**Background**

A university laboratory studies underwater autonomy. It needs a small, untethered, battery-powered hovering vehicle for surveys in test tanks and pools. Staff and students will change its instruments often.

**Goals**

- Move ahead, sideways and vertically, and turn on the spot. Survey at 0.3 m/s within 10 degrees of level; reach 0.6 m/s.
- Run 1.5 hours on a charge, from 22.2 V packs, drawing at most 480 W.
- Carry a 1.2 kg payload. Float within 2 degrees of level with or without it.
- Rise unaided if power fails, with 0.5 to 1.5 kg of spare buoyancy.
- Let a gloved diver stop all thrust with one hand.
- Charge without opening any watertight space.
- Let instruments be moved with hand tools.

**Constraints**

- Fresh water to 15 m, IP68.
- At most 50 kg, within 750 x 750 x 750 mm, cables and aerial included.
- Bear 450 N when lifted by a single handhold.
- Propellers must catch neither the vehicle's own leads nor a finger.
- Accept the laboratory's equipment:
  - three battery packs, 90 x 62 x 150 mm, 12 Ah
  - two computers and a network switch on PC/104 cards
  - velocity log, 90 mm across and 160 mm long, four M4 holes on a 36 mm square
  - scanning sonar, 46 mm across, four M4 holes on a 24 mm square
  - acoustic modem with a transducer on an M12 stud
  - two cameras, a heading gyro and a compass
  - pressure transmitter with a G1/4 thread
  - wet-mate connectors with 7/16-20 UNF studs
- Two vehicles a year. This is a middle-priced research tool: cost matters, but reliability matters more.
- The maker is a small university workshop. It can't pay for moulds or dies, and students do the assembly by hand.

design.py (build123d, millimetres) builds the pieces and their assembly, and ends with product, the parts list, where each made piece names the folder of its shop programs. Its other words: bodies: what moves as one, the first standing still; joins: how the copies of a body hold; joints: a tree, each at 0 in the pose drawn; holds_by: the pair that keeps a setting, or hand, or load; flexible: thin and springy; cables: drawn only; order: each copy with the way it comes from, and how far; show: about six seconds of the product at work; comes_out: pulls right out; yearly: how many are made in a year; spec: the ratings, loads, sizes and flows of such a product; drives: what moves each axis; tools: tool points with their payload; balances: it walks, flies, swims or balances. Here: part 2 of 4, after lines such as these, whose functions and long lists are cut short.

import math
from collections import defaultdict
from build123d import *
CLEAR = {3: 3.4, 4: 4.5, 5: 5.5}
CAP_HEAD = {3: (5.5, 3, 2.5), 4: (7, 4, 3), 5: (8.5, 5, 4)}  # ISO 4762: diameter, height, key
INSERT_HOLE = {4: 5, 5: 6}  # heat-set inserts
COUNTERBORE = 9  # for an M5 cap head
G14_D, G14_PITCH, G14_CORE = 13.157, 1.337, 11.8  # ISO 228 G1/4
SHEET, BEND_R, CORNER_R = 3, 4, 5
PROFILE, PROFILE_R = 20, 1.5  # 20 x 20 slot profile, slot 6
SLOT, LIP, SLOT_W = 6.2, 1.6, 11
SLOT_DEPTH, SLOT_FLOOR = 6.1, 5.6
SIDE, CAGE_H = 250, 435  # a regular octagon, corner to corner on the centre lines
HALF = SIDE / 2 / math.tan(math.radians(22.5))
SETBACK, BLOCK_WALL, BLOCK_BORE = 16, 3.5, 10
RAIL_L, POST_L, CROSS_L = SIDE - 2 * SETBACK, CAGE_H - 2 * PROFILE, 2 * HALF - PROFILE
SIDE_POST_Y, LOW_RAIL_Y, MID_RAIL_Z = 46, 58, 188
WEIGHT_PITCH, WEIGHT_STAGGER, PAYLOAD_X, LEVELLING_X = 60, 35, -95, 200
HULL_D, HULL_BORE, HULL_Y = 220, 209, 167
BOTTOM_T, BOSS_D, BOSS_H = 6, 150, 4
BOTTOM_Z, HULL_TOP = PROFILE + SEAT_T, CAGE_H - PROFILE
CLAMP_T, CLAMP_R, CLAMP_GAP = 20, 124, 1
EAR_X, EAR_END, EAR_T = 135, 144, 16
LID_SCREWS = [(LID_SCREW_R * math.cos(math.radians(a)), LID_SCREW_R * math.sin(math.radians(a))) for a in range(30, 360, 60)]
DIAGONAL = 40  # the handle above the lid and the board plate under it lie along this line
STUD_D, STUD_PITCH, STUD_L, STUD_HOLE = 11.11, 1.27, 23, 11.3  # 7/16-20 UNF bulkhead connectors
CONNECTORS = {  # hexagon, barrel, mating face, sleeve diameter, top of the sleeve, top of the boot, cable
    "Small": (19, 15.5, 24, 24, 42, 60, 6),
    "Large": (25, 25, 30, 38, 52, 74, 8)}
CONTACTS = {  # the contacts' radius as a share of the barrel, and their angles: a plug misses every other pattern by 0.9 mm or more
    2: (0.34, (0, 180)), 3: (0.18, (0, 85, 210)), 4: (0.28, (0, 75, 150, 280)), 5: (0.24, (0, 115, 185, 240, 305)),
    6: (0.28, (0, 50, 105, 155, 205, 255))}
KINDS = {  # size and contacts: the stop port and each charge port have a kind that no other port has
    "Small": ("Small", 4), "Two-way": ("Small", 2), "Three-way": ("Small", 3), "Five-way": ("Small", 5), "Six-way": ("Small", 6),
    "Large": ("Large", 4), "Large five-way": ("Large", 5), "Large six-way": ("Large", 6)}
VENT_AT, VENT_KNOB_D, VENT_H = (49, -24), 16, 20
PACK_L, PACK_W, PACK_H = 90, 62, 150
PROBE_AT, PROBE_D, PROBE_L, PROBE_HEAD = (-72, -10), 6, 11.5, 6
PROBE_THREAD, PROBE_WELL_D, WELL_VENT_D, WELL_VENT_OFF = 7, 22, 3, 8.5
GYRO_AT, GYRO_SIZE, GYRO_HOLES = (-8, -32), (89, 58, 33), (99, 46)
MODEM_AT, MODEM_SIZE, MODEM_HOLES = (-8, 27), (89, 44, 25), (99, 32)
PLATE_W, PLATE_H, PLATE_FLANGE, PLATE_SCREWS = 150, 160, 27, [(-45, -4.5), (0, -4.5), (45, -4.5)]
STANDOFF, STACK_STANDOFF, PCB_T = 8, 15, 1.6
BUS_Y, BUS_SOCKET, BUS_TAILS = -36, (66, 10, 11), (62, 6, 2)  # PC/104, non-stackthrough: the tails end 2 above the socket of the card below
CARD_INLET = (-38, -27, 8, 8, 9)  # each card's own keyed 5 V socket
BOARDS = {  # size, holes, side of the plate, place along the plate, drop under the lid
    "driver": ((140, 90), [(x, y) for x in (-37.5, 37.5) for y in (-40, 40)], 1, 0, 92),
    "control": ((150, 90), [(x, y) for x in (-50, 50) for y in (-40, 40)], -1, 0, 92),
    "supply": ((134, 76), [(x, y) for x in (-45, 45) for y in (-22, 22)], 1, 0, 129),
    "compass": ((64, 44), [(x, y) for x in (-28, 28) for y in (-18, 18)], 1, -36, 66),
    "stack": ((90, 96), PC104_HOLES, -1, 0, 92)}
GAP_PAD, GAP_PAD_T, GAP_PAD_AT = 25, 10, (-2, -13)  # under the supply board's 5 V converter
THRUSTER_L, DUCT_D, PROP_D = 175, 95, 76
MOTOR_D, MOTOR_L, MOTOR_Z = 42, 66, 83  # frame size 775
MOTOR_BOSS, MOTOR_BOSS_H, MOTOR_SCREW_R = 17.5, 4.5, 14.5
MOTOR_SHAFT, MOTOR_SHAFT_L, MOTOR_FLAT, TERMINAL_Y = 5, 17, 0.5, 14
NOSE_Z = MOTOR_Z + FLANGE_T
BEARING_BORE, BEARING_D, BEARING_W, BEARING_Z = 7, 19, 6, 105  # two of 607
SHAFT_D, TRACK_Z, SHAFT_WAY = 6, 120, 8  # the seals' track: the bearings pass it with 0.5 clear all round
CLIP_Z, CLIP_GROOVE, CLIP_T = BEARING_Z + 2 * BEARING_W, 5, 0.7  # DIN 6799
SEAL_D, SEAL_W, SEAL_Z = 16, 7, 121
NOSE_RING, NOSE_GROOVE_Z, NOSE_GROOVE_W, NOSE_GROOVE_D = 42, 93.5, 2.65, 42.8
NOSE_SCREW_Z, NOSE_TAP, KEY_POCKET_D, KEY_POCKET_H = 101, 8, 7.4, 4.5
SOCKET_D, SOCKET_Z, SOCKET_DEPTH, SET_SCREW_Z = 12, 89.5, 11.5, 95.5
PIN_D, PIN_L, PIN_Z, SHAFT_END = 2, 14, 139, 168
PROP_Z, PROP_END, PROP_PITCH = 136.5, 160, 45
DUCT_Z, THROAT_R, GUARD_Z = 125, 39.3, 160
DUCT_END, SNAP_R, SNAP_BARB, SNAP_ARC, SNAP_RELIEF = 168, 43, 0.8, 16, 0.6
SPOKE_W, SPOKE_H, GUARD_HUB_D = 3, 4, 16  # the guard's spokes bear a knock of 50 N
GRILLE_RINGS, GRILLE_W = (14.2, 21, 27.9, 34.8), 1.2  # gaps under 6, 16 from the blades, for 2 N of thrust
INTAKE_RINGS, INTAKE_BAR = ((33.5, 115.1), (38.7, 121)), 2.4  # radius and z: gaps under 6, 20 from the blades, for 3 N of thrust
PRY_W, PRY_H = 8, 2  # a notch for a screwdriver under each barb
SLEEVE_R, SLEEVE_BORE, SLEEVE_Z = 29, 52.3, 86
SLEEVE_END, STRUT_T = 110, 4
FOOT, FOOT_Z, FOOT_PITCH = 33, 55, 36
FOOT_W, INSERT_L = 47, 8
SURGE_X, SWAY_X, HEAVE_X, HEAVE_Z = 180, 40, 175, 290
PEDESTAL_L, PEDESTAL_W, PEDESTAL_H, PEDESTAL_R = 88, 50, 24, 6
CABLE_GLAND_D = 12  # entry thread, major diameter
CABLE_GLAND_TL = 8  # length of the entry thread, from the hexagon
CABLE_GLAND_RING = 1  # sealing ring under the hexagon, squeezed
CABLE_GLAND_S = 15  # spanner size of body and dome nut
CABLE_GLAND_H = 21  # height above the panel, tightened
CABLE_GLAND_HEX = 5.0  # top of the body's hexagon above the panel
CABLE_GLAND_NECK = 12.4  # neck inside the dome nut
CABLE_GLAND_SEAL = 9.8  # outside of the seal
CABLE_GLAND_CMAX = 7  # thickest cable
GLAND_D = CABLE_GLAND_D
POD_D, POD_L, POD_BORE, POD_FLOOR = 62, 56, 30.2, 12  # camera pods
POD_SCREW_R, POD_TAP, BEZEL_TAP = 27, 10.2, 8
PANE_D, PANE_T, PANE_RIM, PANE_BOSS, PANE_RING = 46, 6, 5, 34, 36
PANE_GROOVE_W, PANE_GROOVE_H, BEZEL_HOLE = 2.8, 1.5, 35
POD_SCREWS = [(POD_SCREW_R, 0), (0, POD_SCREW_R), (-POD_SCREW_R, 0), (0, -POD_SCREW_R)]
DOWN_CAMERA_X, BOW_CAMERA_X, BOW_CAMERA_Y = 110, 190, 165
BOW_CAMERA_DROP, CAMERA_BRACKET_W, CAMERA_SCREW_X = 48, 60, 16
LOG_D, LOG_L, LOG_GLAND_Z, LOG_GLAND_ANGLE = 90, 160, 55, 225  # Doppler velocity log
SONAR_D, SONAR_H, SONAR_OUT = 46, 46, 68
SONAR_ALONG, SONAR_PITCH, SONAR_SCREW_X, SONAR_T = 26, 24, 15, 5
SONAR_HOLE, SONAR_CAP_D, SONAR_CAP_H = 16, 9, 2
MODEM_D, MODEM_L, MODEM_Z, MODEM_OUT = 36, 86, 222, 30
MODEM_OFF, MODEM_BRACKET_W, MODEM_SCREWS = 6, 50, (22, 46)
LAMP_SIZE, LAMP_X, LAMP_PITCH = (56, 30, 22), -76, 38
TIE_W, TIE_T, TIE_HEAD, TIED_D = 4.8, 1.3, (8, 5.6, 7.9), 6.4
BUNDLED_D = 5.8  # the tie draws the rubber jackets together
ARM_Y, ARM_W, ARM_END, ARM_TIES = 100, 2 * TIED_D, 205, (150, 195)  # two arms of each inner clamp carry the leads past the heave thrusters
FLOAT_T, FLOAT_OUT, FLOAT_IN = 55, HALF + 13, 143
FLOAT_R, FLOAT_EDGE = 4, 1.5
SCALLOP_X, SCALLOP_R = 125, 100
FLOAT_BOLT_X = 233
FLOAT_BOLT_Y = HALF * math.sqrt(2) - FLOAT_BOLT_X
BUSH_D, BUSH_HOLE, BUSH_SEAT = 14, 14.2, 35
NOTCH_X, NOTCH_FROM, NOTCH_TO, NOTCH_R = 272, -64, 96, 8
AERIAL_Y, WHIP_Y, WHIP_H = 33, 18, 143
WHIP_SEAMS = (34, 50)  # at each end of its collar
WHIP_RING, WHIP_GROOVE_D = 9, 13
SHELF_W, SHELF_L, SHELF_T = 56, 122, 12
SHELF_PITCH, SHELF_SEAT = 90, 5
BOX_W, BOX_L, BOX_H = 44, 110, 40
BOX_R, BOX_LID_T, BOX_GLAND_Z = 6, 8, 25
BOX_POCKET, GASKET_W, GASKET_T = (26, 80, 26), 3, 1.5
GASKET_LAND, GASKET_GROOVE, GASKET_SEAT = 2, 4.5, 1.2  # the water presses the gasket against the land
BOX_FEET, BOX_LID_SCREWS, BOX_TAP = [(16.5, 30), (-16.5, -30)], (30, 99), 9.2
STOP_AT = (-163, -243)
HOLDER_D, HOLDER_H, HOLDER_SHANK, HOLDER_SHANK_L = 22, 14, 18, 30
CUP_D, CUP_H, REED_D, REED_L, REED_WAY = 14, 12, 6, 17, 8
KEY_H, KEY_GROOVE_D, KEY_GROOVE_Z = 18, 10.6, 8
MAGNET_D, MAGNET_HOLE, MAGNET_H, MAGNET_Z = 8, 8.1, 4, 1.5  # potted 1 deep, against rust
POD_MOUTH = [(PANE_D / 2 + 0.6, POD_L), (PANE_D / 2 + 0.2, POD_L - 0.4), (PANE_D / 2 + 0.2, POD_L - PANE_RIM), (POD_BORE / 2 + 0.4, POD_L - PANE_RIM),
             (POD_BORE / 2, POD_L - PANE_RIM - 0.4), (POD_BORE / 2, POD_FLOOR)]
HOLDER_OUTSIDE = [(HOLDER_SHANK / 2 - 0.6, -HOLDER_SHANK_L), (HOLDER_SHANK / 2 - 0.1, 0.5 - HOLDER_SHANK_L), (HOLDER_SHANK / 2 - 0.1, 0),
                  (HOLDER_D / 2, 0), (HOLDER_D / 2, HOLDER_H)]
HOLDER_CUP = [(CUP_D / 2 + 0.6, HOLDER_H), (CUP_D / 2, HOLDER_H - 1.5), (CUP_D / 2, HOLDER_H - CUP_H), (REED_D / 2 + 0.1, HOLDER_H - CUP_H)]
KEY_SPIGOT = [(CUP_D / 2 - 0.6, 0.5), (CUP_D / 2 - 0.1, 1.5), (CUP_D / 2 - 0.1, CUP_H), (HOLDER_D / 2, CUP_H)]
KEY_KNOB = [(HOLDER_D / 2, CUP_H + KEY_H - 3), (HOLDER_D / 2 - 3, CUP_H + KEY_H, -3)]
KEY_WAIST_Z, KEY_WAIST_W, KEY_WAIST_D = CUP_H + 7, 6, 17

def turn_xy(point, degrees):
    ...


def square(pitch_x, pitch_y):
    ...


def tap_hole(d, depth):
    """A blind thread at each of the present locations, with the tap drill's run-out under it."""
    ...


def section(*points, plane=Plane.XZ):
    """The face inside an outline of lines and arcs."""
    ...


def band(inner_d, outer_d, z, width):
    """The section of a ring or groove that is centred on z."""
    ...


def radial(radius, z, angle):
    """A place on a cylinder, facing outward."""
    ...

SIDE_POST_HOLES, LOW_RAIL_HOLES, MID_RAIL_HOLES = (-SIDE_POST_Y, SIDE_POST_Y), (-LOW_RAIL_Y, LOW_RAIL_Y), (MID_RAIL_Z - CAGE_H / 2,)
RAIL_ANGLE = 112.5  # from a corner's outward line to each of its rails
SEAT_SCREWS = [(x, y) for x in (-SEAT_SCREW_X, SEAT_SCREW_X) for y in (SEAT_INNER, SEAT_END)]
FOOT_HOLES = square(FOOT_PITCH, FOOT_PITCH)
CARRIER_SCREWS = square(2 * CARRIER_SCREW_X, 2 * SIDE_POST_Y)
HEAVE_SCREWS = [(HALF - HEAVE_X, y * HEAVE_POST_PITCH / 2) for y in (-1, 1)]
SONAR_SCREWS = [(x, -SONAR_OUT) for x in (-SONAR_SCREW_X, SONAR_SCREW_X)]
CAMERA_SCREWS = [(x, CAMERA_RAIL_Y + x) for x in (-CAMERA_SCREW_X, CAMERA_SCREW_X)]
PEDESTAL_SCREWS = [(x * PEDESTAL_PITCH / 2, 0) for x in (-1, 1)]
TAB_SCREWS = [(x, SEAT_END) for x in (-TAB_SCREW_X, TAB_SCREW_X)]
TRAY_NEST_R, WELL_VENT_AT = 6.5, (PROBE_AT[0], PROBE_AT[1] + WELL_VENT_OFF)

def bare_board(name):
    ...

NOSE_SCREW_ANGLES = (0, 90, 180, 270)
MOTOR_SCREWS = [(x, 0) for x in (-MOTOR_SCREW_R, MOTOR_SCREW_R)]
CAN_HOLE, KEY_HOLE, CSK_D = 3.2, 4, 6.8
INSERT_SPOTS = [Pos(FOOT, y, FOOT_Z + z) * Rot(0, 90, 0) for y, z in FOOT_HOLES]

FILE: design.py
def make_duct():
    """Nozzle, four struts, the rings and ribs that keep fingers out of the intake, the sleeve on the can and the foot, which faces +x."""
    r, foot_from, spigot = DUCT_D / 2, FOOT_Z - FOOT_W / 2, SNAP_R - SNAP_RELIEF
    with BuildPart() as strut:
        extrude(section((SLEEVE_R - 2, SLEEVE_END - 14), (SLEEVE_R - 0.5, SLEEVE_END - 14), (r - 1.5, DUCT_Z - 1), (r - 1.5, DUCT_Z + 7),
                        (r - 5.5, DUCT_Z + 7), (SLEEVE_R - 2, SLEEVE_END - 1)), amount=STRUT_T / 2, both=True)
    with BuildPart() as rib:
        extrude(section((SLEEVE_R - 2, SLEEVE_END - 1), (SLEEVE_R - 0.5, SLEEVE_END - 4), (r - 3, DUCT_Z + 1), (r - 5, DUCT_Z + 5)),
                amount=INTAKE_BAR / 2, both=True)
    with BuildPart() as catch:
        revolve(section((spigot - 1, GUARD_Z), (SNAP_R, GUARD_Z), (SNAP_R, GUARD_Z + 2.4), (SNAP_R + SNAP_BARB, GUARD_Z + 3.2),
                        (SNAP_R + SNAP_BARB, GUARD_Z + 4.2), (SNAP_R, GUARD_Z + 6), (SNAP_R, DUCT_END), (spigot - 1, DUCT_END)), Axis.Z, SNAP_ARC)
    with BuildPart() as duct:
        revolve(section((r - 5, DUCT_Z + 2), (r, DUCT_Z + 3, -2.6), (r - 1.5, GUARD_Z), (spigot, GUARD_Z), (spigot, DUCT_END),
                        (THROAT_R + 0.7, DUCT_END), (THROAT_R, GUARD_Z - 3), (THROAT_R, DUCT_Z + 15), (r - 5, DUCT_Z + 2, -30)), Axis.Z)
        with PolarLocations(0, 3, start_angle=-SNAP_ARC / 2):
            add(catch.part)
        with Locations((0, 0, GUARD_Z)):
            with PolarLocations(SNAP_R, 3):
                Box(r - SNAP_R, PRY_W, PRY_H, align=(Align.MIN, Align.CENTER, Align.MAX), mode=Mode.SUBTRACT)
        with PolarLocations(0, 4, start_angle=45):
            add(strut.part)
        with PolarLocations(0, 4):
            add(rib.part)
        for radius, z in INTAKE_RINGS:
            with Locations((0, 0, z)):
                Torus(radius, INTAKE_BAR / 2)
        for z, length in ((SLEEVE_Z, SLEEVE_END - SLEEVE_Z), (foot_from, 10)):
            with Locations((0, 0, z)):
                Cylinder(SLEEVE_R, length, align=(Align.CENTER, Align.CENTER, Align.MIN))
        with Locations((FOOT, 0, foot_from)):
            Box(FOOT - 15, FOOT_W, SLEEVE_Z + 4 - foot_from, align=(Align.MAX, Align.CENTER, Align.MIN))
        Hole(SLEEVE_BORE / 2, SLEEVE_END)
        with Locations(*[radial(SLEEVE_R, NOSE_SCREW_Z, a) for a in NOSE_SCREW_ANGLES]):
            CounterSinkHole(CLEAR[3] / 2, CSK_D / 2, depth=5, counter_sink_angle=90)
        with Locations(*INSERT_SPOTS):
            Hole(INSERT_HOLE[4] / 2, INSERT_L + 2)
    return duct.part


def make_duct_guard():
    """Springs out of round over the nozzle's three barbs, with about 50 N at each; 65 N in a notch lifts it back over a barb's 45 degree ramp.
    The grille passes neither a bight of 6 mm cable nor a finger; the aerial's 4 mm lead has to be tied clear of it. Its ribs end short of the rim, which must spring."""
    r, skirt, groove = DUCT_D / 2 - 1.5, SNAP_R + 0.2, SNAP_R + SNAP_BARB + 0.2
    with BuildPart() as guard:
        revolve(section((skirt + 0.5, GUARD_Z), (r, GUARD_Z), (r - 1, THRUSTER_L - 2), (THROAT_R + 1.7, THRUSTER_L - 2, -2.01),
                        (THROAT_R + 0.7, DUCT_END + 0.2), (skirt, DUCT_END + 0.2), (skirt, GUARD_Z + 6.4), (groove, GUARD_Z + 4.6),
                        (groove, GUARD_Z + 3.1), (skirt, GUARD_Z + 2.3), (skirt, GUARD_Z + 1)), Axis.Z)
        with BuildSketch(Plane.XY.offset(THRUSTER_L - 5)):
            with PolarLocations(0, 3, start_angle=60):
                Rectangle(SNAP_R, SPOKE_W, align=(Align.MIN, Align.CENTER))
            Circle(GUARD_HUB_D / 2)
        extrude(amount=SPOKE_H)
        with BuildSketch(Plane.XY.offset(THRUSTER_L - 5)):
            for radius in GRILLE_RINGS[::-1]:
                Circle(radius + GRILLE_W / 2)
                Circle(radius - GRILLE_W / 2, mode=Mode.SUBTRACT)
            with PolarLocations(GUARD_HUB_D / 2 - 1, 3):
                Rectangle(GRILLE_RINGS[-1] - GUARD_HUB_D / 2 + 1, GRILLE_W, align=(Align.MIN, Align.CENTER))
        extrude(amount=SPOKE_H)
    return guard.part


# ================================================================ camera pod
def make_camera_body():
    with BuildPart() as body:
        revolve(section((GLAND_D / 2, 0), (POD_D / 2 - 0.5, 0), (POD_D / 2, 0.5), (POD_D / 2, POD_L), *POD_MOUTH, (GLAND_D / 2, POD_FLOOR)), Axis.Z)
        revolve(band(PANE_RING, PANE_RING + 2 * PANE_GROOVE_W, POD_L - PANE_RIM, 2 * PANE_GROOVE_H), Axis.Z, mode=Mode.SUBTRACT)
        with Locations(*[(x, y, POD_L) for x, y in POD_SCREWS]):
            tap_hole(3, BEZEL_TAP)
        with Locations(*[Pos(x, y) * Rot(180, 0, 0) for x, y in FOOT_HOLES]):
            tap_hole(4, POD_TAP)
    return body.part


def make_camera_pane():
    """Its rim is cut to size, so that the O-ring's squeeze doesn't depend on the cast sheet's thickness."""
    with BuildPart() as pane:
        Cylinder(PANE_D / 2, PANE_RIM, align=(Align.CENTER, Align.CENTER, Align.MIN))
        Cylinder(PANE_BOSS / 2, PANE_T, align=(Align.CENTER, Align.CENTER, Align.MIN))
    return pane.part


def make_camera_bezel():
    with BuildPart() as bezel:
        Cylinder(POD_D / 2 + 1, SHEET, align=(Align.CENTER, Align.CENTER, Align.MIN))
        Hole(BEZEL_HOLE / 2)
        with Locations(*POD_SCREWS):
            Hole(CLEAR[3] / 2)
    return bezel.part


# ================================================================ floats, aerial box, stop switch
def float_bolts(side):
    return [(side * FLOAT_BOLT_X, y) for y in (-FLOAT_BOLT_Y, FLOAT_BOLT_Y)]


def float_block(side):
    """Follows three sides of the cage; the scallop passes a heave thruster's wash."""
    corner = FLOAT_OUT * math.tan(math.radians(22.5))
    tip = FLOAT_OUT + corner - FLOAT_IN
    with BuildPart() as block:
        with BuildSketch() as outline:
            Polygon(*[(side * x, side * y) for x, y in ((FLOAT_IN, -tip), (FLOAT_OUT, -corner), (FLOAT_OUT, corner), (FLOAT_IN, tip))], align=None)
            with Locations((side * SCALLOP_X, 0)):
                Circle(SCALLOP_R, mode=Mode.SUBTRACT)
            if side < 0:
                with Locations((-NOTCH_X, NOTCH_FROM)):
                    RectangleRounded(100, NOTCH_TO - NOTCH_FROM, NOTCH_R, align=(Align.MAX, Align.MIN), mode=Mode.SUBTRACT)  # for the aerial box
            fillet([v for v in outline.vertices() if min(abs(abs(v.X) - x) for x in (FLOAT_IN, FLOAT_OUT)) < 0.01], FLOAT_R)
        extrude(amount=FLOAT_T)
        chamfer(block.edges().group_by(Axis.Z)[-1], FLOAT_EDGE)
        with Locations(*float_bolts(side)):
            Hole(BUSH_HOLE / 2)
        if side < 0:
            with Locations((*STOP_AT, FLOAT_T)):
                CounterBoreHole(REED_WAY / 2, HOLDER_SHANK / 2, HOLDER_SHANK_L + 1)
    return block.part


def make_port_float():
    return float_block(-1)


def make_starboard_float():
    return float_block(1)


def make_float_bush():
    """Bonded into the foam, so that the bolt doesn't crush it."""
    with BuildPart() as bush:
        Cylinder(BUSH_D / 2, FLOAT_T, align=(Align.CENTER, Align.CENTER, Align.MIN))
        with Locations((0, 0, FLOAT_T)):
            CounterBoreHole(CLEAR[5] / 2, COUNTERBORE / 2, FLOAT_T - BUSH_SEAT)
    return bush.part


SHELF_SCREWS = [(0, y * SHELF_PITCH / 2) for y in (-1, 1)]
POCKET_R = 5.5


def gasket_band(width):
    """A band round the land that rims the aerial box's pocket."""
    with BuildSketch() as ring:
        for out, mode in ((GASKET_LAND + width, Mode.ADD), (GASKET_LAND, Mode.SUBTRACT)):
            RectangleRounded(BOX_POCKET[0] + 2 * out, BOX_POCKET[1] + 2 * out, POCKET_R + out, mode=mode)
    return ring.sketch


def make_aerial_shelf():
    with BuildPart() as shelf:
        with BuildSketch():
            RectangleRounded(SHELF_W, SHELF_L, NOTCH_R)
        extrude(amount=SHELF_T)
        with Locations(*[(x, y, SHELF_T) for x, y in SHELF_SCREWS]):
            CounterBoreHole(CLEAR[5] / 2, COUNTERBORE / 2, SHELF_T - SHELF_SEAT)
        with Locations(*BOX_FEET):
            Hole(CLEAR[4] / 2)
    return shelf.part


def make_aerial_box():
    with BuildPart() as box:
        with BuildSketch():
            RectangleRounded(BOX_W, BOX_L, BOX_R)
        extrude(amount=BOX_H)
        with BuildSketch(Plane.XY.offset(BOX_H)):
            RectangleRounded(*BOX_POCKET[:2], POCKET_R)
        extrude(amount=-BOX_POCKET[2], mode=Mode.SUBTRACT)
        extrude(Pos(0, 0, BOX_H) * gasket_band(GASKET_GROOVE), amount=-GASKET_SEAT, mode=Mode.SUBTRACT)
        with Locations(*[(x, y, BOX_H) for x, y in square(*BOX_LID_SCREWS)]):
            tap_hole(3, BOX_TAP)
        with Locations(*[Pos(x, y) * Rot(180, 0, 0) for x, y in BOX_FEET]):
            tap_hole(4, BOX_TAP)
        with Locations(radial(BOX_L / 2, BOX_GLAND_Z, -90)):
            Hole(GLAND_D / 2, (BOX_L - BOX_POCKET[1]) / 2 + 1)
    return box.part


def make_aerial_gasket():
    with BuildPart() as gasket:
        extrude(gasket_band(GASKET_W), amount=GASKET_T)
    return gasket.part


def make_aerial_lid():
    with BuildPart() as lid:
        with BuildSketch():
            RectangleRounded(BOX_W, BOX_L, BOX_R)
        extrude(amount=BOX_LID_T)
        with Locations(*square(*BOX_LID_SCREWS)):
            Hole(CLEAR[3] / 2)
        with Locations((0, WHIP_Y)):
            Hole(8 / 2)
    return lid.part


DRAIN_D, DRAIN_Z = 2, HOLDER_H - CUP_H + 1.5


def make_stop_holder():
    """The reed switch comes up through the float and is set in silicone in its stem, under the cup that takes the key."""
    with BuildPart() as holder:
        revolve(section((REED_D / 2 + 0.1, -HOLDER_SHANK_L), *HOLDER_OUTSIDE, *HOLDER_CUP), Axis.Z)
        with Locations(radial(HOLDER_D / 2, DRAIN_Z, 0)):
            Hole(DRAIN_D / 2, 6)
    return holder.part


def make_stop_key():
    with BuildPart() as key:
        revolve(section((0, KEY_SPIGOT[0][1]), *KEY_SPIGOT, *KEY_KNOB, (0, CUP_H + KEY_H)), Axis.Z)
        revolve(band(KEY_GROOVE_D, CUP_D, KEY_GROOVE_Z, NOSE_GROOVE_W), Axis.Z, mode=Mode.SUBTRACT)
        revolve(band(KEY_WAIST_D, HOLDER_D + 2, KEY_WAIST_Z, KEY_WAIST_W), Axis.Z, mode=Mode.SUBTRACT)  # a grip for a diver's glove
        Hole(MAGNET_HOLE / 2, MAGNET_Z + MAGNET_H)
    return key.part


# ================================================================ bought parts
ON_FLOOR = (Align.CENTER, Align.CENTER, Align.MIN)


def hexagon(across_flats, z=0):
    with BuildSketch(Plane.XY.offset(z)) as face:
        RegularPolygon(across_flats / 2, 6, major_radius=False)
    return face.sketch


def make_cap_screw(d, length):
    head, high, key = CAP_HEAD[d]
    with BuildPart() as screw:
        revolve(section((0, -length), (0.38 * d, -length), (d / 2, 0.12 * d - length), (d / 2, 0), (head / 2, 0), (head / 2, 0.9 * high),
                        (0.45 * head, high), (0, high)), Axis.Z)
        extrude(hexagon(key, high), amount=-0.55 * high, mode=Mode.SUBTRACT)
    return screw.part


def make_button_screw():
    with BuildPart() as screw:  # ISO 7380 M5 x 16
        revolve(section((0, -16), (1.9, -16), (2.5, -15.4), (2.5, 0), (4.75, 0), (4.75, 0.4), (1.9, 2.75, -5), (0, 2.75)), Axis.Z)
        extrude(hexagon(3, 2.75), amount=-2, mode=Mode.SUBTRACT)
    return screw.part


def make_duct_screw():
    with BuildPart() as screw:  # ISO 10642 M3 x 12
        revolve(section((0, -12), (1.2, -12), (1.5, -11.7), (1.5, -1.86), (3.36, 0), (0, 0)), Axis.Z)
        extrude(hexagon(2), amount=-1.3, mode=Mode.SUBTRACT)
    return screw.part


def make_set_screw():
    with BuildPart() as screw:  # ISO 4026 M3 x 4
        revolve(section((0, -4), (1.15, -4), (1.5, -3.64), (1.5, 0), (0, 0)), Axis.Z)
        extrude(hexagon(1.5), amount=-1.6, mode=Mode.SUBTRACT)
    return screw.part


def make_thin_nut(d, across_flats, high):
    with BuildPart() as nut:
        extrude(hexagon(across_flats), amount=high)
        Hole(d / 2)
    return nut.part


def make_propeller_nut():
    with BuildPart() as nut:  # ISO 7040 M5
        extrude(hexagon(8), amount=4.7)
        revolve(section((0, 4.7), (3.75, 4.7), (3.2, 6.2), (0, 6.2)), Axis.Z)
        Hole(5 / 2)
    return nut.part


def make_insert(d, length):
    with BuildPart() as insert:
        revolve(band(d, INSERT_HOLE[d], -length / 2, length), Axis.Z)
    return insert.part


def make_slot_nut():
    """Hammer nut for slot 6; its shoulders bear under the lips at z = 0, the slot runs along x."""
    with BuildPart() as nut:
        extrude(section((-5, 0), (-5, -2.1), (-4, -3.1), (4, -3.1), (5, -2.1), (5, 0), (2.9, 0), (2.9, 1.3), (-2.9, 1.3), (-2.9, 0), plane=Plane.YZ),
                amount=2.9, both=True)
        Hole(5 / 2)
    return nut.part


def make_standoff(length):
    with BuildPart() as standoff:
        extrude(hexagon(5.5), amount=length)
        revolve(section((0, -6), (1.2, -6), (1.5, -5.7), (1.5, 0), (0, 0)), Axis.Z)
        with Locations((0, 0, length)):
            Hole(3 / 2, 6)
    return standoff.part


def make_o_ring(bore, cord):
    with BuildPart() as ring:
        Torus((bore + cord) / 2, cord / 2)
    return ring.part


def make_sleeve_ring(inner_d, outer_d, high):
    with BuildPart() as ring:
        revolve(band(inner_d, outer_d, high / 2, high), Axis.Z)
    return ring.part


def make_plug_rod(d, length, edge=0.2):
    with BuildPart() as rod:
        Cylinder(d / 2, length, align=ON_FLOOR)
        chamfer(rod.edges().filter_by(GeomType.CIRCLE), edge)
    return rod.part


def make_e_clip():
    with BuildPart() as clip:  # DIN 6799 5
        with BuildSketch():
            Circle(5.5)
            Circle(CLIP_GROOVE / 2, mode=Mode.SUBTRACT)
            Polygon((0, -2.05), (2, -2.05), (6, -2.9), (6, 2.9), (2, 2.05), (0, 2.05), align=None, mode=Mode.SUBTRACT)
        extrude(amount=CLIP_T)
    return clip.part


def make_lip_seal():
    """The open side, with the garter spring, faces the water at +z."""
    r, o, w = SHAFT_D / 2, SEAL_D / 2, SEAL_W
    with BuildPart() as seal:
        revolve(section((o - 0.35, 0), (o, 0.7), (o, w - 0.7), (o - 0.35, w), (o - 1.3, w), (o - 1.4, 2), (r + 2.1, 2), (r + 1.8, 3), (r + 2.8, 4.2),
                        (r + 2.8, 5), (r + 2.1, w - 0.4), (r + 1.6, w - 0.4), (r, 5), (r + 1.4, 2), (r + 1.5, 0)), Axis.Z)
    return seal.part


def cable_gland_helper(s, z, h):
    with BuildPart() as hexagon:
        with Locations((0, 0, z)):
            Cylinder(0.578 * s, h, align=(Align.CENTER, Align.CENTER, Align.MIN))
        chamfer(hexagon.faces().sort_by(Axis.Z)[-1].edges(), 0.05 * s)
        with BuildSketch(Plane.XY.offset(z)):
            RegularPolygon(s / 2, 6, major_radius=False)
        extrude(amount=h, mode=Mode.INTERSECT)
    return hexagon.part


def make_cable_gland_body():
    r, top, end = CABLE_GLAND_D / 2, 0.66 * CABLE_GLAND_H, CABLE_GLAND_RING - CABLE_GLAND_TL
    with BuildPart() as body:
        add(cable_gland_helper(CABLE_GLAND_S, CABLE_GLAND_RING, CABLE_GLAND_HEX - CABLE_GLAND_RING))
        with BuildSketch(Plane.XZ):  # entry thread below, neck for the dome nut above
            Polygon((0, end), (r - 0.7, end), (r, end + 0.7), (r, CABLE_GLAND_RING + 0.5), (CABLE_GLAND_NECK / 2, CABLE_GLAND_RING + 0.5),
                    (CABLE_GLAND_NECK / 2, top), (0, top), align=None)
        revolve(axis=Axis.Z)
        with BuildSketch(Plane.XZ):  # cable bore, and the pocket of the seal
            Polygon((0, -CABLE_GLAND_TL - 1), (CABLE_GLAND_CMAX / 2 + 0.4, -CABLE_GLAND_TL - 1), (CABLE_GLAND_CMAX / 2 + 0.4, CABLE_GLAND_HEX),
                    (CABLE_GLAND_SEAL / 2, CABLE_GLAND_HEX), (CABLE_GLAND_SEAL / 2, top + 1), (0, top + 1), align=None)
        revolve(axis=Axis.Z, mode=Mode.SUBTRACT)
    return body.part


def make_cable_gland_seal():
    with BuildPart() as seal:
        with BuildSketch(Plane.XZ):
            Polygon((CABLE_GLAND_CMAX / 2, CABLE_GLAND_HEX), (CABLE_GLAND_SEAL / 2 - 0.05, CABLE_GLAND_HEX),
                    (CABLE_GLAND_SEAL / 2 - 0.05, 0.7 * CABLE_GLAND_H), (CABLE_GLAND_CMAX / 2 + 0.6, 0.93 * CABLE_GLAND_H),
                    (CABLE_GLAND_CMAX / 2, 0.93 * CABLE_GLAND_H), align=None)
        revolve(axis=Axis.Z)
        with BuildSketch():  # the sealing ring under the hexagon
            Circle(CABLE_GLAND_S / 2)
            Circle(CABLE_GLAND_D / 2 + 0.1, mode=Mode.SUBTRACT)
        extrude(amount=CABLE_GLAND_RING)
    return seal.part


def make_cable_gland_dome_nut():
    low, mouth = CABLE_GLAND_HEX + 1, CABLE_GLAND_CMAX / 2 + 0.7
    with BuildPart() as nut:
        add(cable_gland_helper(CABLE_GLAND_S, low, 0.64 * CABLE_GLAND_H - low))
        with BuildSketch(Plane.XZ):  # the rounded dome
            with BuildLine():
                Polyline((0, low), (0.48 * CABLE_GLAND_S, low), (0.48 * CABLE_GLAND_S, 0.7 * CABLE_GLAND_H))
                RadiusArc((0.48 * CABLE_GLAND_S, 0.7 * CABLE_GLAND_H), (mouth + 0.5, CABLE_GLAND_H), -0.42 * CABLE_GLAND_S)
                Polyline((mouth + 0.5, CABLE_GLAND_H), (0, CABLE_GLAND_H), (0, low))
            make_face()
        revolve(axis=Axis.Z)
        with BuildSketch(Plane.XZ):  # thread, then the cone that squeezes the seal
            Polygon((0, low - 1), (CABLE_GLAND_NECK / 2 + 0.05, low - 1), (CABLE_GLAND_NECK / 2 + 0.05, 0.67 * CABLE_GLAND_H),
                    (CABLE_GLAND_SEAL / 2, 0.7 * CABLE_GLAND_H + 0.1), (mouth, 0.93 * CABLE_GLAND_H), (mouth, CABLE_GLAND_H + 1),
                    (0, CABLE_GLAND_H + 1), align=None)
        revolve(axis=Axis.Z, mode=Mode.SUBTRACT)
    return nut.part


def make_grommet(hole, bore):
    """Its groove takes the deck, whose top face is z = 0."""
    flange = hole / 2 + 2.5
    with BuildPart() as grommet:
        revolve(section((bore / 2, 2), (bore / 2, -SHEET - 2), (hole / 2 - 0.5, -SHEET - 2), (hole / 2 + 1, -SHEET), (hole / 2, -SHEET),
                        (hole / 2, 0), (flange, 0), (flange - 1, 2)), Axis.Z)
    return grommet.part


def tie_round(inside, head_y):
    with BuildPart() as tie:
        with BuildSketch(mode=Mode.PRIVATE) as strap:
            offset(inside, TIE_T)
            add(inside, mode=Mode.SUBTRACT)
        extrude(strap.sketch, amount=TIE_W / 2, both=True)
        with Locations((0, head_y)):
            Box(*TIE_HEAD, align=(Align.CENTER, Align.MIN, Align.CENTER))
    return tie.part


def make_cable_tie(leads):
    """Round a profile along z, and one or two leads on its +x face."""
    flat = 2.4 + (leads - 1) * TIED_D / 2
    with BuildSketch() as inside:
        RectangleRounded(PROFILE, PROFILE, PROFILE_R)
        Polygon((8, -9.6), (9.6, -9.6), (PROFILE / 2 + TIED_D, -flat), (PROFILE / 2 + TIED_D, flat), (9.6, 9.6), (8, 9.6), align=None)
    return tie_round(inside.sketch, PROFILE / 2)


def clamp_tie(width, across, high, lead):
    """Round a part of an inner clamp, whose top is y = 0, and the leads that lie on it along z. The head hangs underneath."""
    with BuildSketch() as inside:
        Polygon((-width / 2, 0), (-width / 2, -CLAMP_T), (width / 2, -CLAMP_T), (width / 2, 0), (across / 2, high), (-across / 2, high), align=None)
        fillet(inside.vertices().group_by(Axis.Y)[-1], 0.45 * lead)
    return tie_round(inside.sketch, -CLAMP_T - TIE_HEAD[1])


def make_arm_tie(leads):
    return clamp_tie(ARM_W, ARM_W if leads == 2 else 0.7 * TIED_D, TIED_D, TIED_D)


def make_bundle_tie():
    """Through the tongue's hole, round its end and over four leads."""
    return clamp_tie(2 * BUNDLED_D, 2 * BUNDLED_D, 2 * BUNDLED_D, BUNDLED_D)


def make_motor_case():
    back = MOTOR_Z - MOTOR_L
    with BuildPart() as case:
        revolve(section((0, back), (MOTOR_D / 2, back), (MOTOR_D / 2, MOTOR_Z), (MOTOR_BOSS / 2, MOTOR_Z), (MOTOR_BOSS / 2, MOTOR_Z + MOTOR_BOSS_H),
                        (MOTOR_SHAFT / 2 + 0.02, MOTOR_Z + MOTOR_BOSS_H), (MOTOR_SHAFT / 2 + 0.02, MOTOR_Z - 7), (14.5, MOTOR_Z - 7), (14.5, back + 8),
                        (MOTOR_SHAFT / 2 + 0.02, back + 8), (MOTOR_SHAFT / 2 + 0.02, back + 2), (0, back + 2)), Axis.Z)
        with Locations(*[(x, y, MOTOR_Z) for x, y in MOTOR_SCREWS]):
            Hole(4 / 2, 5.5)
        with Locations((0, -TERMINAL_Y, back), (0, TERMINAL_Y, back)):
            Box(4.8, 0.8, 5, align=(Align.CENTER, Align.CENTER, Align.MAX))  # terminals
    return case.part


def make_motor_armature():
    back, r = MOTOR_Z - MOTOR_L, MOTOR_SHAFT / 2
    with BuildPart() as armature:
        revolve(section((0, back + 2.5), (r, back + 2.5), (r, back + 8.1), (6, back + 8.1), (6, back + 20), (14, back + 20),
                        (14, MOTOR_Z - 10), (4, MOTOR_Z - 10),
                        (4, MOTOR_Z - 7.1), (r, MOTOR_Z - 7.1), (r, MOTOR_Z + MOTOR_SHAFT_L), (0, MOTOR_Z + MOTOR_SHAFT_L)), Axis.Z)
        with Locations((0, r - MOTOR_FLAT, SET_SCREW_Z - 4)):
            Box(MOTOR_SHAFT, 1, MOTOR_SHAFT_L, align=(Align.CENTER, Align.MIN, Align.MIN), mode=Mode.SUBTRACT)
    return armature.part


PORT_RING, PORT_CORD, PORT_GROOVE = 14, 1.5, (13.8, 17.9, 1.15)
HEX_H = 7


def port_groove():
    return band(*PORT_GROOVE[:2], 0, 2 * PORT_GROOVE[2])


def contact_spots(barrel, contacts):
    share, angles = CONTACTS[contacts]
    return [turn_xy((share * barrel, 0), a) for a in angles]


def make_bulkhead(kind):
    size, contacts = KINDS[kind]
    across, barrel, face = CONNECTORS[size][:3]
    with BuildPart() as bulkhead:
        extrude(hexagon(across), amount=HEX_H)
        revolve(port_groove(), Axis.Z, mode=Mode.SUBTRACT)
        revolve(section((0, -STUD_L), (STUD_D / 2, -STUD_L), (STUD_D / 2, HEX_H), (barrel / 2, HEX_H), (barrel / 2, face), (0, face)), Axis.Z)
        with Locations(*[(x, y, face) for x, y in contact_spots(barrel, contacts)]):
            Hole(1.25, 9)
    return bulkhead.part


def make_plug(kind, blank=False):
    size, contacts = KINDS[kind]
    _, barrel, face, _, top, boot, lead = CONNECTORS[size]
    end = [(barrel / 2 - 2.5, top + 8), (0, top + 8)] if blank else [(barrel / 2 - 2.5, top + 4), (lead / 2 + 1, boot), (0, boot)]
    with BuildPart() as plug:
        revolve(section((0, face), (barrel / 2 - 0.4, face), (barrel / 2 - 0.4, top - 3), (barrel / 2 - 2.5, top - 3), *end), Axis.Z)
        with Locations(*[(x, y, face) for x, y in contact_spots(barrel, contacts)]):
            Cylinder(1.25, 8, align=(Align.CENTER, Align.CENTER, Align.MAX))
        if not blank:
            with Locations((0, 0, boot)):
                Hole(lead / 2, boot - face - 1)  # the cable is moulded in, down to the contacts
    return plug.part


def make_locking_sleeve(size):
    _, barrel, _, outer, top = CONNECTORS[size][:5]
    with BuildPart() as sleeve:
        revolve(section((barrel / 2, HEX_H + 2), (outer / 2, HEX_H + 2), (outer / 2, top - 2), (outer / 2 - 2, top), (barrel / 2 - 2.2, top),
                        (barrel / 2 - 2.2, top - 3), (barrel / 2, top - 3)), Axis.Z)
        with Locations((0, 0, top)):
            with PolarLocations(outer / 2 + 0.6, 6, start_angle=30):
                Cylinder(1.6, 0.5 * top, align=(Align.CENTER, Align.CENTER, Align.MAX), mode=Mode.SUBTRACT)  # finger grips
    return sleeve.part


G14_L, SENSOR_L = 12, 42


def make_vent_plug():
    """A relief valve: gas from a pack lifts its poppet, and so does a pull on its knob before the lid is opened."""
    r = VENT_KNOB_D / 2
    with BuildPart() as plug:
        extrude(hexagon(19), amount=HEX_H)
        revolve(section((0, HEX_H), (r - 2, HEX_H), (r - 2, HEX_H + 4), (r, HEX_H + 4), (r, VENT_H - 2), (r - 2, VENT_H, -2), (0, VENT_H)), Axis.Z)
        revolve(port_groove(), Axis.Z, mode=Mode.SUBTRACT)
        Cylinder(G14_D / 2, G14_L, align=(Align.CENTER, Align.CENTER, Align.MAX))
        with Locations((0, 0, -G14_L)):
            Hole(3, G14_L + HEX_H - 2)  # up to the poppet
    return plug.part


def make_depth_sensor():
    with BuildPart() as sensor:
        extrude(hexagon(22), amount=HEX_H)
        Cylinder(10.5, SENSOR_L, align=ON_FLOOR)
        revolve(port_groove(), Axis.Z, mode=Mode.SUBTRACT)
        Cylinder(G14_D / 2, G14_L, align=(Align.CENTER, Align.CENTER, Align.MAX))
        with Locations((0, 0, -G14_L)):
            Hole(2, G14_L)
    return sensor.part


def make_leak_probe():
    """Two bare pins just above the housing's floor."""
    with BuildPart() as probe:
        extrude(hexagon(10), amount=PROBE_HEAD)
        Cylinder(PROBE_D / 2, PROBE_THREAD, align=(Align.CENTER, Align.CENTER, Align.MAX))
        with GridLocations(3, 0, 2, 1):
            Cylinder(0.5, PROBE_L, align=(Align.CENTER, Align.CENTER, Align.MAX))
    return probe.part


def make_battery_pack():
    with BuildPart() as pack:
        with BuildSketch():
            RectangleRounded(PACK_L, PACK_W, TRAY_NEST_R)
        extrude(amount=PACK_H)
    return pack.part


def make_stack_card(*parts):
    """A PC/104 card whose bus meets no other; parts are blocks of (x, y, length, width, height)."""
    with BuildPart() as card:
        add(bare_board("stack"))
        for x, y, *size in ((0, BUS_Y, *BUS_SOCKET), CARD_INLET, *parts):
            with Locations((x, y, PCB_T)):
                Box(*size, align=ON_FLOOR)
        with Locations((0, BUS_Y, -BUS_TAILS[2])):
            Box(*BUS_TAILS, align=ON_FLOOR)
    return card.part


def make_computer():
    return make_stack_card(*[(x, 4, 2, 44, 12) for x in range(-20, 21, 8)], (0, 4, 42, 44, 4), (38, 4, 8, 50, 9), (-38, 4, 8, 50, 9), (0, 41, 50, 8, 9))


def make_network_switch():
    return make_stack_card((0, 0, 24, 24, 3), (0, 37, 60, 20, 13), (38, 4, 8, 50, 9))


def make_compass():
    with BuildPart() as compass:
        add(bare_board("compass"))
        for x, y, *size in ((0, 0, 14, 14, 2), (-16, 0, 6, 16, 7), (16, 0, 6, 16, 7), (0, 17, 20, 6, 6)):
            with Locations((x, y, PCB_T)):
                Box(*size, align=ON_FLOOR)
    return compass.part


def flanged_case(size, holes):
    with BuildPart() as case:
        with BuildSketch():
            RectangleRounded(*size[:2], 6)
        extrude(amount=size[2])
        with BuildSketch():
            RectangleRounded(holes[0] + 8, size[1], 4)
        extrude(amount=SHEET)
        with Locations(*square(*holes)):
            Hole(CLEAR[3] / 2)
    return case.part


def make_gyro():
    return flanged_case(GYRO_SIZE, GYRO_HOLES)


def make_modem():
    return flanged_case(MODEM_SIZE, MODEM_HOLES)


def make_gap_pad():
    with BuildPart() as pad:
        Box(GAP_PAD, GAP_PAD, GAP_PAD_T, align=ON_FLOOR)
    return pad.part


def make_camera_module():
    r, length = POD_BORE / 2 - 0.1, 38
    with BuildPart() as module:
        revolve(section((0, 0), (r, 0), (r, length), (r - 2, length), (7, length - 6), (7, length - 3), (0, length - 2, -25)), Axis.Z)
    return module.part


def make_velocity_log():
    """Hangs from its face at z = 0; the transducer is at the far end."""
    r = LOG_D / 2
    with BuildPart() as log:
        revolve(section((0, 0), (r, 0), (r, 14), (r - 3, 16), (r - 3, LOG_L - 32), (r, LOG_L - 30), (r, LOG_L - 3), (r - 3, LOG_L), (r - 8, LOG_L),
                        (r - 8, LOG_L - 1), (0, LOG_L - 1)), Axis.Z)
        with Locations(radial(r - 5, LOG_GLAND_Z, LOG_GLAND_ANGLE)):
            Cone(8, 5, 22, align=ON_FLOOR)
        with Locations(*FOOT_HOLES):
            Hole(4 / 2, POD_TAP)
    return log.part

def make_sonar():
    r = SONAR_D / 2
    with BuildPart() as sonar:
        revolve(section((0, -12), (4.5, -12), (6, 0), (r, 0), (r, 20), (r - 1.5, 21), (r - 1.5, SONAR_H - 14), (r - 15.5, SONAR_H, -14), (0, SONAR_H)), Axis.Z)
        with Locations((0, 0, SONAR_H)):
            Cylinder(SONAR_CAP_D / 2, SONAR_CAP_H, align=ON_FLOOR)  # the oil filler's cap
        with Locations(*square(SONAR_PITCH, SONAR_PITCH)):
            Hole(4 / 2, POD_TAP)
    return sonar.part


MODEM_STUD = 14


def make_modem_transducer():
    r = MODEM_D / 2
    with BuildPart() as transducer:
        revolve(section((0, -MODEM_L), (r - 12, -MODEM_L), (r, 12 - MODEM_L, -12), (r, 0), (6, 0), (6, MODEM_STUD), (0, MODEM_STUD)), Axis.Z)
    return transducer.part


LAMP_SCREWS, LAMP_SEAT = [(x * LAMP_PITCH / 2, 0) for x in (-1, 1)], 5


def make_status_lamp():
    with BuildPart() as lamp:
        Box(*LAMP_SIZE, align=ON_FLOOR)
        fillet([e for e in lamp.edges() if e.center().Z > 1], 4)
        with Locations(*[(x, y, LAMP_SIZE[2]) for x, y in LAMP_SCREWS]):
            CounterBoreHole(CLEAR[5] / 2, COUNTERBORE / 2, LAMP_SIZE[2] - LAMP_SEAT)
    return lamp.part


def make_whip_aerial():
    with BuildPart() as whip:
        revolve(section((0, -BOX_LID_T), (4, -BOX_LID_T), (4, 0), (7.5, 0), (7.5, 26), (5.5, 30), (5.5, 52), (2.5, 95), (2, WHIP_H), (0, WHIP_H)), Axis.Z)
        for z in WHIP_SEAMS:
            revolve(band(10, 12, z, 1), Axis.Z, mode=Mode.SUBTRACT)
        revolve(band(WHIP_RING, WHIP_GROOVE_D, 0, 2 * PORT_GROOVE[2]), Axis.Z, mode=Mode.SUBTRACT)
    return whip.part


RADIO_SIZE = (24, 56, 9)


def make_radio():
    with BuildPart() as radio:
        Box(*RADIO_SIZE[:2], PCB_T, align=ON_FLOOR)
        with Locations((0, 6)):
            Box(RADIO_SIZE[0] - 4, RADIO_SIZE[1] - 20, RADIO_SIZE[2], align=ON_FLOOR)
    return radio.part


# ================================================================ where the plates and brackets lie: z = 0 on the profile, +z away from it
FLIP = Rot(180, 0, 0)
UP, DOWN = Vector(0, 0, 1), Vector(0, 0, -1)
STERN, BOW = Pos(0, -HULL_Y), Pos(0, HULL_Y)
HULLS = [STERN * Rot(0, 0, 180), BOW]  # +y toward the end rail
SEATS = [hull * Pos(0, 0, PROFILE) for hull in HULLS]
TABS = [hull * Pos(0, 0, HULL_TOP) * Rot(0, 180, 0) for hull in HULLS]
# With its cage flooded the vehicle displaces 46.4 litres and is about 0.9 kg light in fresh water; its centre of buoyancy is 40 mm above its centre of mass.
# Four trim weights to starboard level it. The four to port are centred under the payload's plate: with the payload in their place it stays within 1 degree.
# The surge thrusters lie low and lift the bow: about 6 degrees at the survey speed of 0.3 m/s, and 20 in a dash at full thrust.
WEIGHTS = {y: [Pos(x, y + side * PROFILE / 2, PROFILE / 2) * Rot(-90 * side, 0, 0) for side in (-1, 1)
               for x in (PAYLOAD_X + math.copysign(WEIGHT_STAGGER, side * y), LEVELLING_X)] for y in LOW_RAIL_HOLES}
WEIGHT_SCREWS = [(x * WEIGHT_PITCH / 2, 0) for x in (-1, 1)]
PEDESTALS = {name: Pos(x, LOW_RAIL_Y, PROFILE) for name, x in (("port surge", -SURGE_X), ("starboard surge", SURGE_X))}
CARRIERS = {name: Pos(x, 0, MID_RAIL_Z - PROFILE / 2) * FLIP for name, x in (("log", 0), ("down camera", DOWN_CAMERA_X), ("payload", PAYLOAD_X))}
CARRIERS["sway"] = Pos(SWAY_X, 0, MID_RAIL_Z + PROFILE / 2)
HEAVE_PLATES = {name: Rot(0, 0, a) * Pos(HEAVE_X, PROFILE / 2 - SIDE_POST_Y, HEAVE_Z) * Rot(-90, 0, 0)
                for name, a in (("port heave", 180), ("starboard heave", 0))}
SONAR_PLATE = Rot(0, 0, 135) * Pos(HALF + SONAR_OUT, SONAR_ALONG, HULL_TOP) * Rot(0, 0, -90) * Rot(0, 180, 0)
CAMERA_BRACKET = Pos(BOW_CAMERA_X, BOW_CAMERA_Y, HULL_TOP) * Rot(0, 180, 0)
BOW_CAMERA = CAMERA_BRACKET * Pos(0, 0, BOW_CAMERA_DROP) * Rot(-90, 0, 0)
MODEM_BRACKET = Pos(-HALF - MODEM_OFF, SIDE_POST_Y + PROFILE / 2, MODEM_Z)
MODEM_SLOTS = [MODEM_BRACKET * Pos(MODEM_OFF, 0, z) * Rot(-90, 0, 0) for z in MODEM_SCREWS]
RING_TOP = Pos(0, 0, CAGE_H)
SHELF, LAMP = RING_TOP * Pos(-HALF, AERIAL_Y), RING_TOP * Pos(LAMP_X, -HALF)
BOX = SHELF * Pos(0, 0, SHELF_T)
BOX_GLAND = BOX * radial(BOX_L / 2, BOX_GLAND_Z, -90)
HOLDER = RING_TOP * Pos(*STOP_AT, FLOAT_T)


def spots(frame, points, z=0):
    return [frame * Pos(x, y, z) for x, y in points]


def thruster_frame(plate, aim, thickness=SHEET):
    return plate * Rot(0, 0, aim) * Pos(-FOOT_Z, 0, thickness + FOOT) * Rot(0, 90, 0)


THRUSTERS = {  # where it lies, and the hand of its propeller: those of a pair cancel each other's torque
    "port surge": (thruster_frame(PEDESTALS["port surge"], -90, PEDESTAL_H), "Left"),
    "starboard surge": (thruster_frame(PEDESTALS["starboard surge"], -90, PEDESTAL_H), "Right"),
    "sway": (thruster_frame(CARRIERS["sway"], 180), "Right"),
    "port heave": (thruster_frame(HEAVE_PLATES["port heave"], -90), "Left"),
    "starboard heave": (thruster_frame(HEAVE_PLATES["starboard heave"], -90), "Right")}
SLOT_SPOTS = MODEM_SLOTS + [spot for frames, points in (
    (SEATS, SEAT_SCREWS), (TABS, TAB_SCREWS), (sum(WEIGHTS.values(), []), WEIGHT_SCREWS), (PEDESTALS.values(), PEDESTAL_SCREWS),
    (CARRIERS.values(), CARRIER_SCREWS), (HEAVE_PLATES.values(), HEAVE_SCREWS), ([SONAR_PLATE], SONAR_SCREWS), ([CAMERA_BRACKET], CAMERA_SCREWS),
    ([SHELF], SHELF_SCREWS), ([LAMP], LAMP_SCREWS), ([RING_TOP], float_bolts(-1) + float_bolts(1))) for frame in frames for spot in spots(frame, points)]

# ================================================================ copies and the order of assembly
places, order, joins, bodies, drives = defaultdict(list), [], [], {"vehicle": []}, []


def rounded(vector):
    return [round(v, 4) + 0 for v in vector]


def axis_of(spot, x=0, y=0, z=1):
    return (spot * Pos(x, y, z)).position - spot.position


def place(piece, spot):
    places[piece].append(spot)
    return f"{piece}-{len(places[piece])}"


def step(steps, copies, way, travel):
    steps.append({"put": list(copies), "from": rounded(way), "travel": travel})


def put(steps, piece, *at, way=None, travel=60):
    """Places copies; they come from `way`, or else each along its own z."""
    names, by_way = [place(piece, spot) for spot in at], defaultdict(list)
    for name, spot in zip(names, at):
        by_way[tuple(rounded(axis_of(spot) if way is None else way))].append(name)
    for direction, copies in by_way.items():
        step(steps, copies, direction, travel)
    return names


def put_group(steps, name, inner, way, travel):
    """What was built aside comes in as one."""
    order.append({"group": name, "steps": inner})
    step(steps, ["@" + name], way, travel)


def join(how, host, *others):
    joins.extend([other, host, how] for other in others)


def loaded_profile(piece, spot, length):
    """The steps for a profile and its slot nuts, which slide in from one end."""
    steps, along = [], axis_of(spot, 1, 0, 0)
    put(steps, piece, spot)
    local = [((spot.inverse() * slot).position, slot) for slot in SLOT_SPOTS]
    slots = [slot for p, slot in local if abs(p.X) < length / 2 and math.hypot(p.Y, p.Z) < PROFILE / 2 + 0.1]
    put(steps, "Slot nut", *[Plane(s.position, along, axis_of(s)).location * Pos(0, 0, -LIP) for s in slots], way=along, travel=round(length + 10))
    return steps


def put_profile(steps, piece, inner, way, travel=60):
    if len(inner) == 1:
        step(steps, inner[0]["put"], way, travel)
    else:
        put_group(steps, f"{piece.lower()} {len(places[piece])} with nuts", inner, way, travel)


def cross_screws(rail, from_top=(), from_side=()):
    sunk = PROFILE / 2 - SLOT_DEPTH
    return [rail * Pos(x, 0, sunk) for x in from_top] + [rail * Pos(x, sunk, 0) * Rot(-90, 0, 0) for x in from_side]


def corner(k):
    return Rot(0, 0, 45 * k + 22.5) * Pos(math.hypot(HALF, SIDE / 2), 0)


def ring_rail(k, upper):
    return Rot(0, 0, 45 * k) * Pos(HALF, 0, CAGE_H - PROFILE / 2 if upper else PROFILE / 2) * Rot(0, 0, 90) * (Pos() if upper else FLIP)


def ring_block(k, upper):
    return corner(k) * (RING_TOP * FLIP if upper else Pos())


def lay_ring(steps, upper):
    """Block and rail in turn; the last rail drops in between two blocks."""
    def screw(k, hand):
        angle = 180 + RAIL_ANGLE * (-hand if upper else hand)
        put(steps, "Button screw", ring_block(k, upper) * radial(BLOCK_WALL - SETBACK, PROFILE / 2, angle), travel=70)

    put(steps, "Corner block", ring_block(-1, upper), way=UP)
    for k in range(8):
        piece = "Rail" if k % 4 else "Upper side rail" if upper else "Lower side rail"
        put_profile(steps, piece, loaded_profile(piece, ring_rail(k, upper), RAIL_L), UP)
        screw(k - 1, 1)
        if k < 7:
            put(steps, "Corner block", ring_block(k, upper), way=UP)
        screw(k, -1)


def post_screws(steps, upper):
    put(steps, "Button screw", *[ring_block(k, upper) * Pos(0, 0, PROFILE - BLOCK_WALL) * FLIP for k in range(8)])


def foot_screws(steps, plate, holes=FOOT_HOLES):
    put(steps, "Screw M4x12", *[spot * FLIP for spot in spots(plate, holes)], travel=30)


def put_gland(steps, spot):
    step(steps, [place(f"Gland {part}", spot) for part in ("body", "seal", "dome nut")], axis_of(spot), 60)


def lay_thruster(name):
    """The bearings are pressed onto the bare shaft, which stands on its socket. It then slides onto the motor until their outer rings meet the
    flange's hub, and is locked there. The nose and the can close over this cartridge, then come duct and propeller."""
    (at, hand), steps, shaft_steps, nose_steps, can_steps, duct_steps = THRUSTERS[name], [], [], [], [], []
    ahead = axis_of(at)
    case, armature = place("Motor case", at), place("Motor armature", at)
    step(steps, (case, armature), ahead, 100)
    put(steps, "Motor flange", at)
    put(steps, "Screw M4x10", *spots(at, MOTOR_SCREWS, NOSE_Z))
    shaft, = put(shaft_steps, "Propeller shaft", at)
    turning = [armature, shaft]
    for k in range(2):
        rings = [place(f"Bearing {ring} ring", at * Pos(0, 0, BEARING_Z + k * BEARING_W)) for ring in ("inner", "outer")]
        step(shaft_steps, rings, ahead, 80)
        join("press", shaft, rings[0])
        turning.append(rings[0])
    turning += put(shaft_steps, "E-clip", at * Pos(0, 0, CLIP_Z), way=axis_of(at, -1, 0, 0), travel=30)
    join("snap", shaft, turning[-1])
    put_group(steps, f"{name} shaft with bearings", shaft_steps, ahead, 60)
    turning += put(steps, "Set screw", at * radial(MOTOR_SHAFT / 2 - MOTOR_FLAT + 4, SET_SCREW_Z, 90), travel=30)
    nose, = put(nose_steps, "Thruster nose", at)
    for k in range(2):
        join("press", nose, *put(nose_steps, "Lip seal", at * Pos(0, 0, SEAL_Z + k * SEAL_W), travel=30))
    put(nose_steps, "Nose O-ring", at * Pos(0, 0, NOSE_GROOVE_Z), way=-ahead, travel=20)
    put_group(steps, f"{name} nose", nose_steps, ahead, 100)
    put(can_steps, "Motor can", at)
    put_gland(can_steps, at * FLIP)
    put_group(steps, f"{name} can", can_steps, -ahead, 120)
    duct, = put(duct_steps, "Duct", at)
    join("press", duct, *put(duct_steps, "Duct insert", *[at * spot for spot in INSERT_SPOTS], travel=20))  # knurled and melted in
    put_group(steps, f"{name} duct", duct_steps, ahead, 150)
    put(steps, "Duct screw", *[at * radial(SLEEVE_R - 0.04, NOSE_SCREW_Z, a) for a in NOSE_SCREW_ANGLES], travel=40)
    turning.append(place("Drive pin", at * radial(-PIN_L / 2, PIN_Z, 0)))
    steps.append({"put": turning[-1:], "path": [rounded(axis_of(at, PIN_L, 0, 0)), rounded(60 * ahead)]})
    turning += put(steps, f"{hand} propeller", at) + put(steps, "Propeller nut", at * Pos(0, 0, PROP_END))
    join("snap", duct, *put(steps, "Duct guard", at))
    bodies[f"{name} propeller"] = turning
    # Direct drive, 3,700 rpm on 22.2 V. Standing still, the propeller takes 0.13 N m and gives 23 N at 3,300 rpm (18 with its guards); the seals take the rest.
    # At 0.057 N m/A and 0.9 ohm that is 3.1 A and 17 W of heat; the peak is the bridge's limit of 8 A.
    drives.append({"joint": name, "by": [case, armature], "rated": 0.15, "peak": 0.45, "speed": 22200})
    return steps


def lay_camera(plate):
    at, steps = plate * Pos(0, 0, SHEET), []
    body, = put(steps, "Camera body", at)
    put_gland(steps, at * FLIP)
    join("glue", body, *put(steps, "Camera module", at * Pos(0, 0, POD_FLOOR)))  # set upright in silicone, which peels off to change it
    put(steps, "Pane O-ring", at * Pos(0, 0, POD_L - PANE_RIM - PANE_GROOVE_H / 2))
    put(steps, "Camera pane", at * Pos(0, 0, POD_L - PANE_RIM))
    put(steps, "Camera bezel", at * Pos(0, 0, POD_L))
    put(steps, "Screw M3x10", *spots(at, POD_SCREWS, POD_L + SHEET))
    return steps


def lay_middle_frame():
    """Side posts and middle rails, with the heave and sway thrusters, the velocity log, the downward camera and the payload's plate."""
    steps = []
    rails = [loaded_profile("Cross rail", Pos(0, y, MID_RAIL_Z), CROSS_L) for y in SIDE_POST_HOLES]
    put_group(steps, "aft middle rail", rails[0], UP, 60)
    put(steps, "Carrier plate", CARRIERS["log"])
    put_group(steps, "forward middle rail", rails[1], UP, 60)
    for name, plate in CARRIERS.items():
        if name == "payload":
            put(steps, "Carrier plate", plate)
        elif name != "log":
            inner = lay_thruster(name) if name in THRUSTERS else lay_camera(plate)
            put(inner, "Carrier plate", plate, way=-axis_of(plate))
            foot_screws(inner, plate)
            put_group(steps, f"{name} unit", inner, axis_of(plate), 120)
        put(steps, "Screw M5x8", *spots(plate, CARRIER_SCREWS, SHEET), travel=100)
        if name == "log":
            put(steps, "Velocity log", plate * Pos(0, 0, SHEET))
            foot_screws(steps, plate)
    for name, angle in (("port heave", 180), ("starboard heave", 0)):
        for y in SIDE_POST_HOLES:
            post = Rot(0, 0, angle) * Pos(HALF, y, CAGE_H / 2) * Rot(0, 0, 180) * Rot(0, -90, 0)
            inner = loaded_profile("Side post", post, POST_L)
            if y < 0:
                plate = HEAVE_PLATES[name]
                put(inner, "Heave plate", plate)
                put(inner, "Screw M5x8", *spots(plate, HEAVE_SCREWS, SHEET))
                put_group(inner, f"{name} unit", lay_thruster(name), axis_of(plate), 100)
                foot_screws(inner, plate)
            if y < 0 and angle:
                put(inner, "Modem bracket", MODEM_BRACKET, way=(0, 1, 0))
                put(inner, "Screw M5x8", *[slot * Pos(0, 0, SHEET) for slot in MODEM_SLOTS])
                put(inner, "Modem transducer", MODEM_BRACKET * Pos(0, MODEM_OUT), way=DOWN, travel=120)
                put(inner, "Transducer nut", MODEM_BRACKET * Pos(0, MODEM_OUT, SHEET))  # it comes captive on the lead
            put_profile(steps, "Side post", inner, axis_of(post), 220)
            put(steps, "Screw M5x25", *cross_screws(post, MID_RAIL_HOLES))
    return steps


def lay_housing(hull):
    steps, clamp = [], hull * Pos(0, 0, HULL_TOP - CLAMP_T)
    bottom, = put(steps, "Housing bottom", hull * Pos(0, 0, BOTTOM_Z))
    tube, = put(steps, "Housing tube", hull * Pos(0, 0, BOTTOM_Z + BOTTOM_T))
    join("weld", tube, bottom)  # TIG, all round
    for piece, at in (("Outer clamp", clamp), ("Inner clamp", clamp * Rot(0, 0, 180))):
        inner = []
        half, = put(inner, piece, at)
        join("press", half, *put(inner, "Lid insert", *spots(at, LID_SCREWS[:3], CLAMP_T), travel=20))  # knurled and melted in
        put_group(steps, f"{half.lower()} with inserts", inner, axis_of(at, 0, 1, 0), 130)
        join("clamp", tube, half)
    put(steps, "Screw M5x30", *[clamp * Pos(x, EAR_T + CLAMP_GAP / 2, CLAMP_T / 2) * Rot(-90, 0, 0) for x in (-EAR_X, EAR_X)])
    return steps


def rack_of(hull):
    return hull * Rot(0, 0, DIAGONAL)


def board_standoff(name):
    """The stack's first computer has as much air under it as the second."""
    return STACK_STANDOFF if name == "stack" else STANDOFF


def board_frame(hull, name):
    """The underside of a board, with its y upward."""
    side, along, drop = BOARDS[name][2:]
    off = PLATE_FLANGE / 2 - SHEET / 2 + side * (SHEET / 2 + board_standoff(name))
    return rack_of(hull) * Pos(along, off, HULL_TOP - drop) * Rot(0, 0, 90 + 90 * side) * Rot(90, 0, 0)
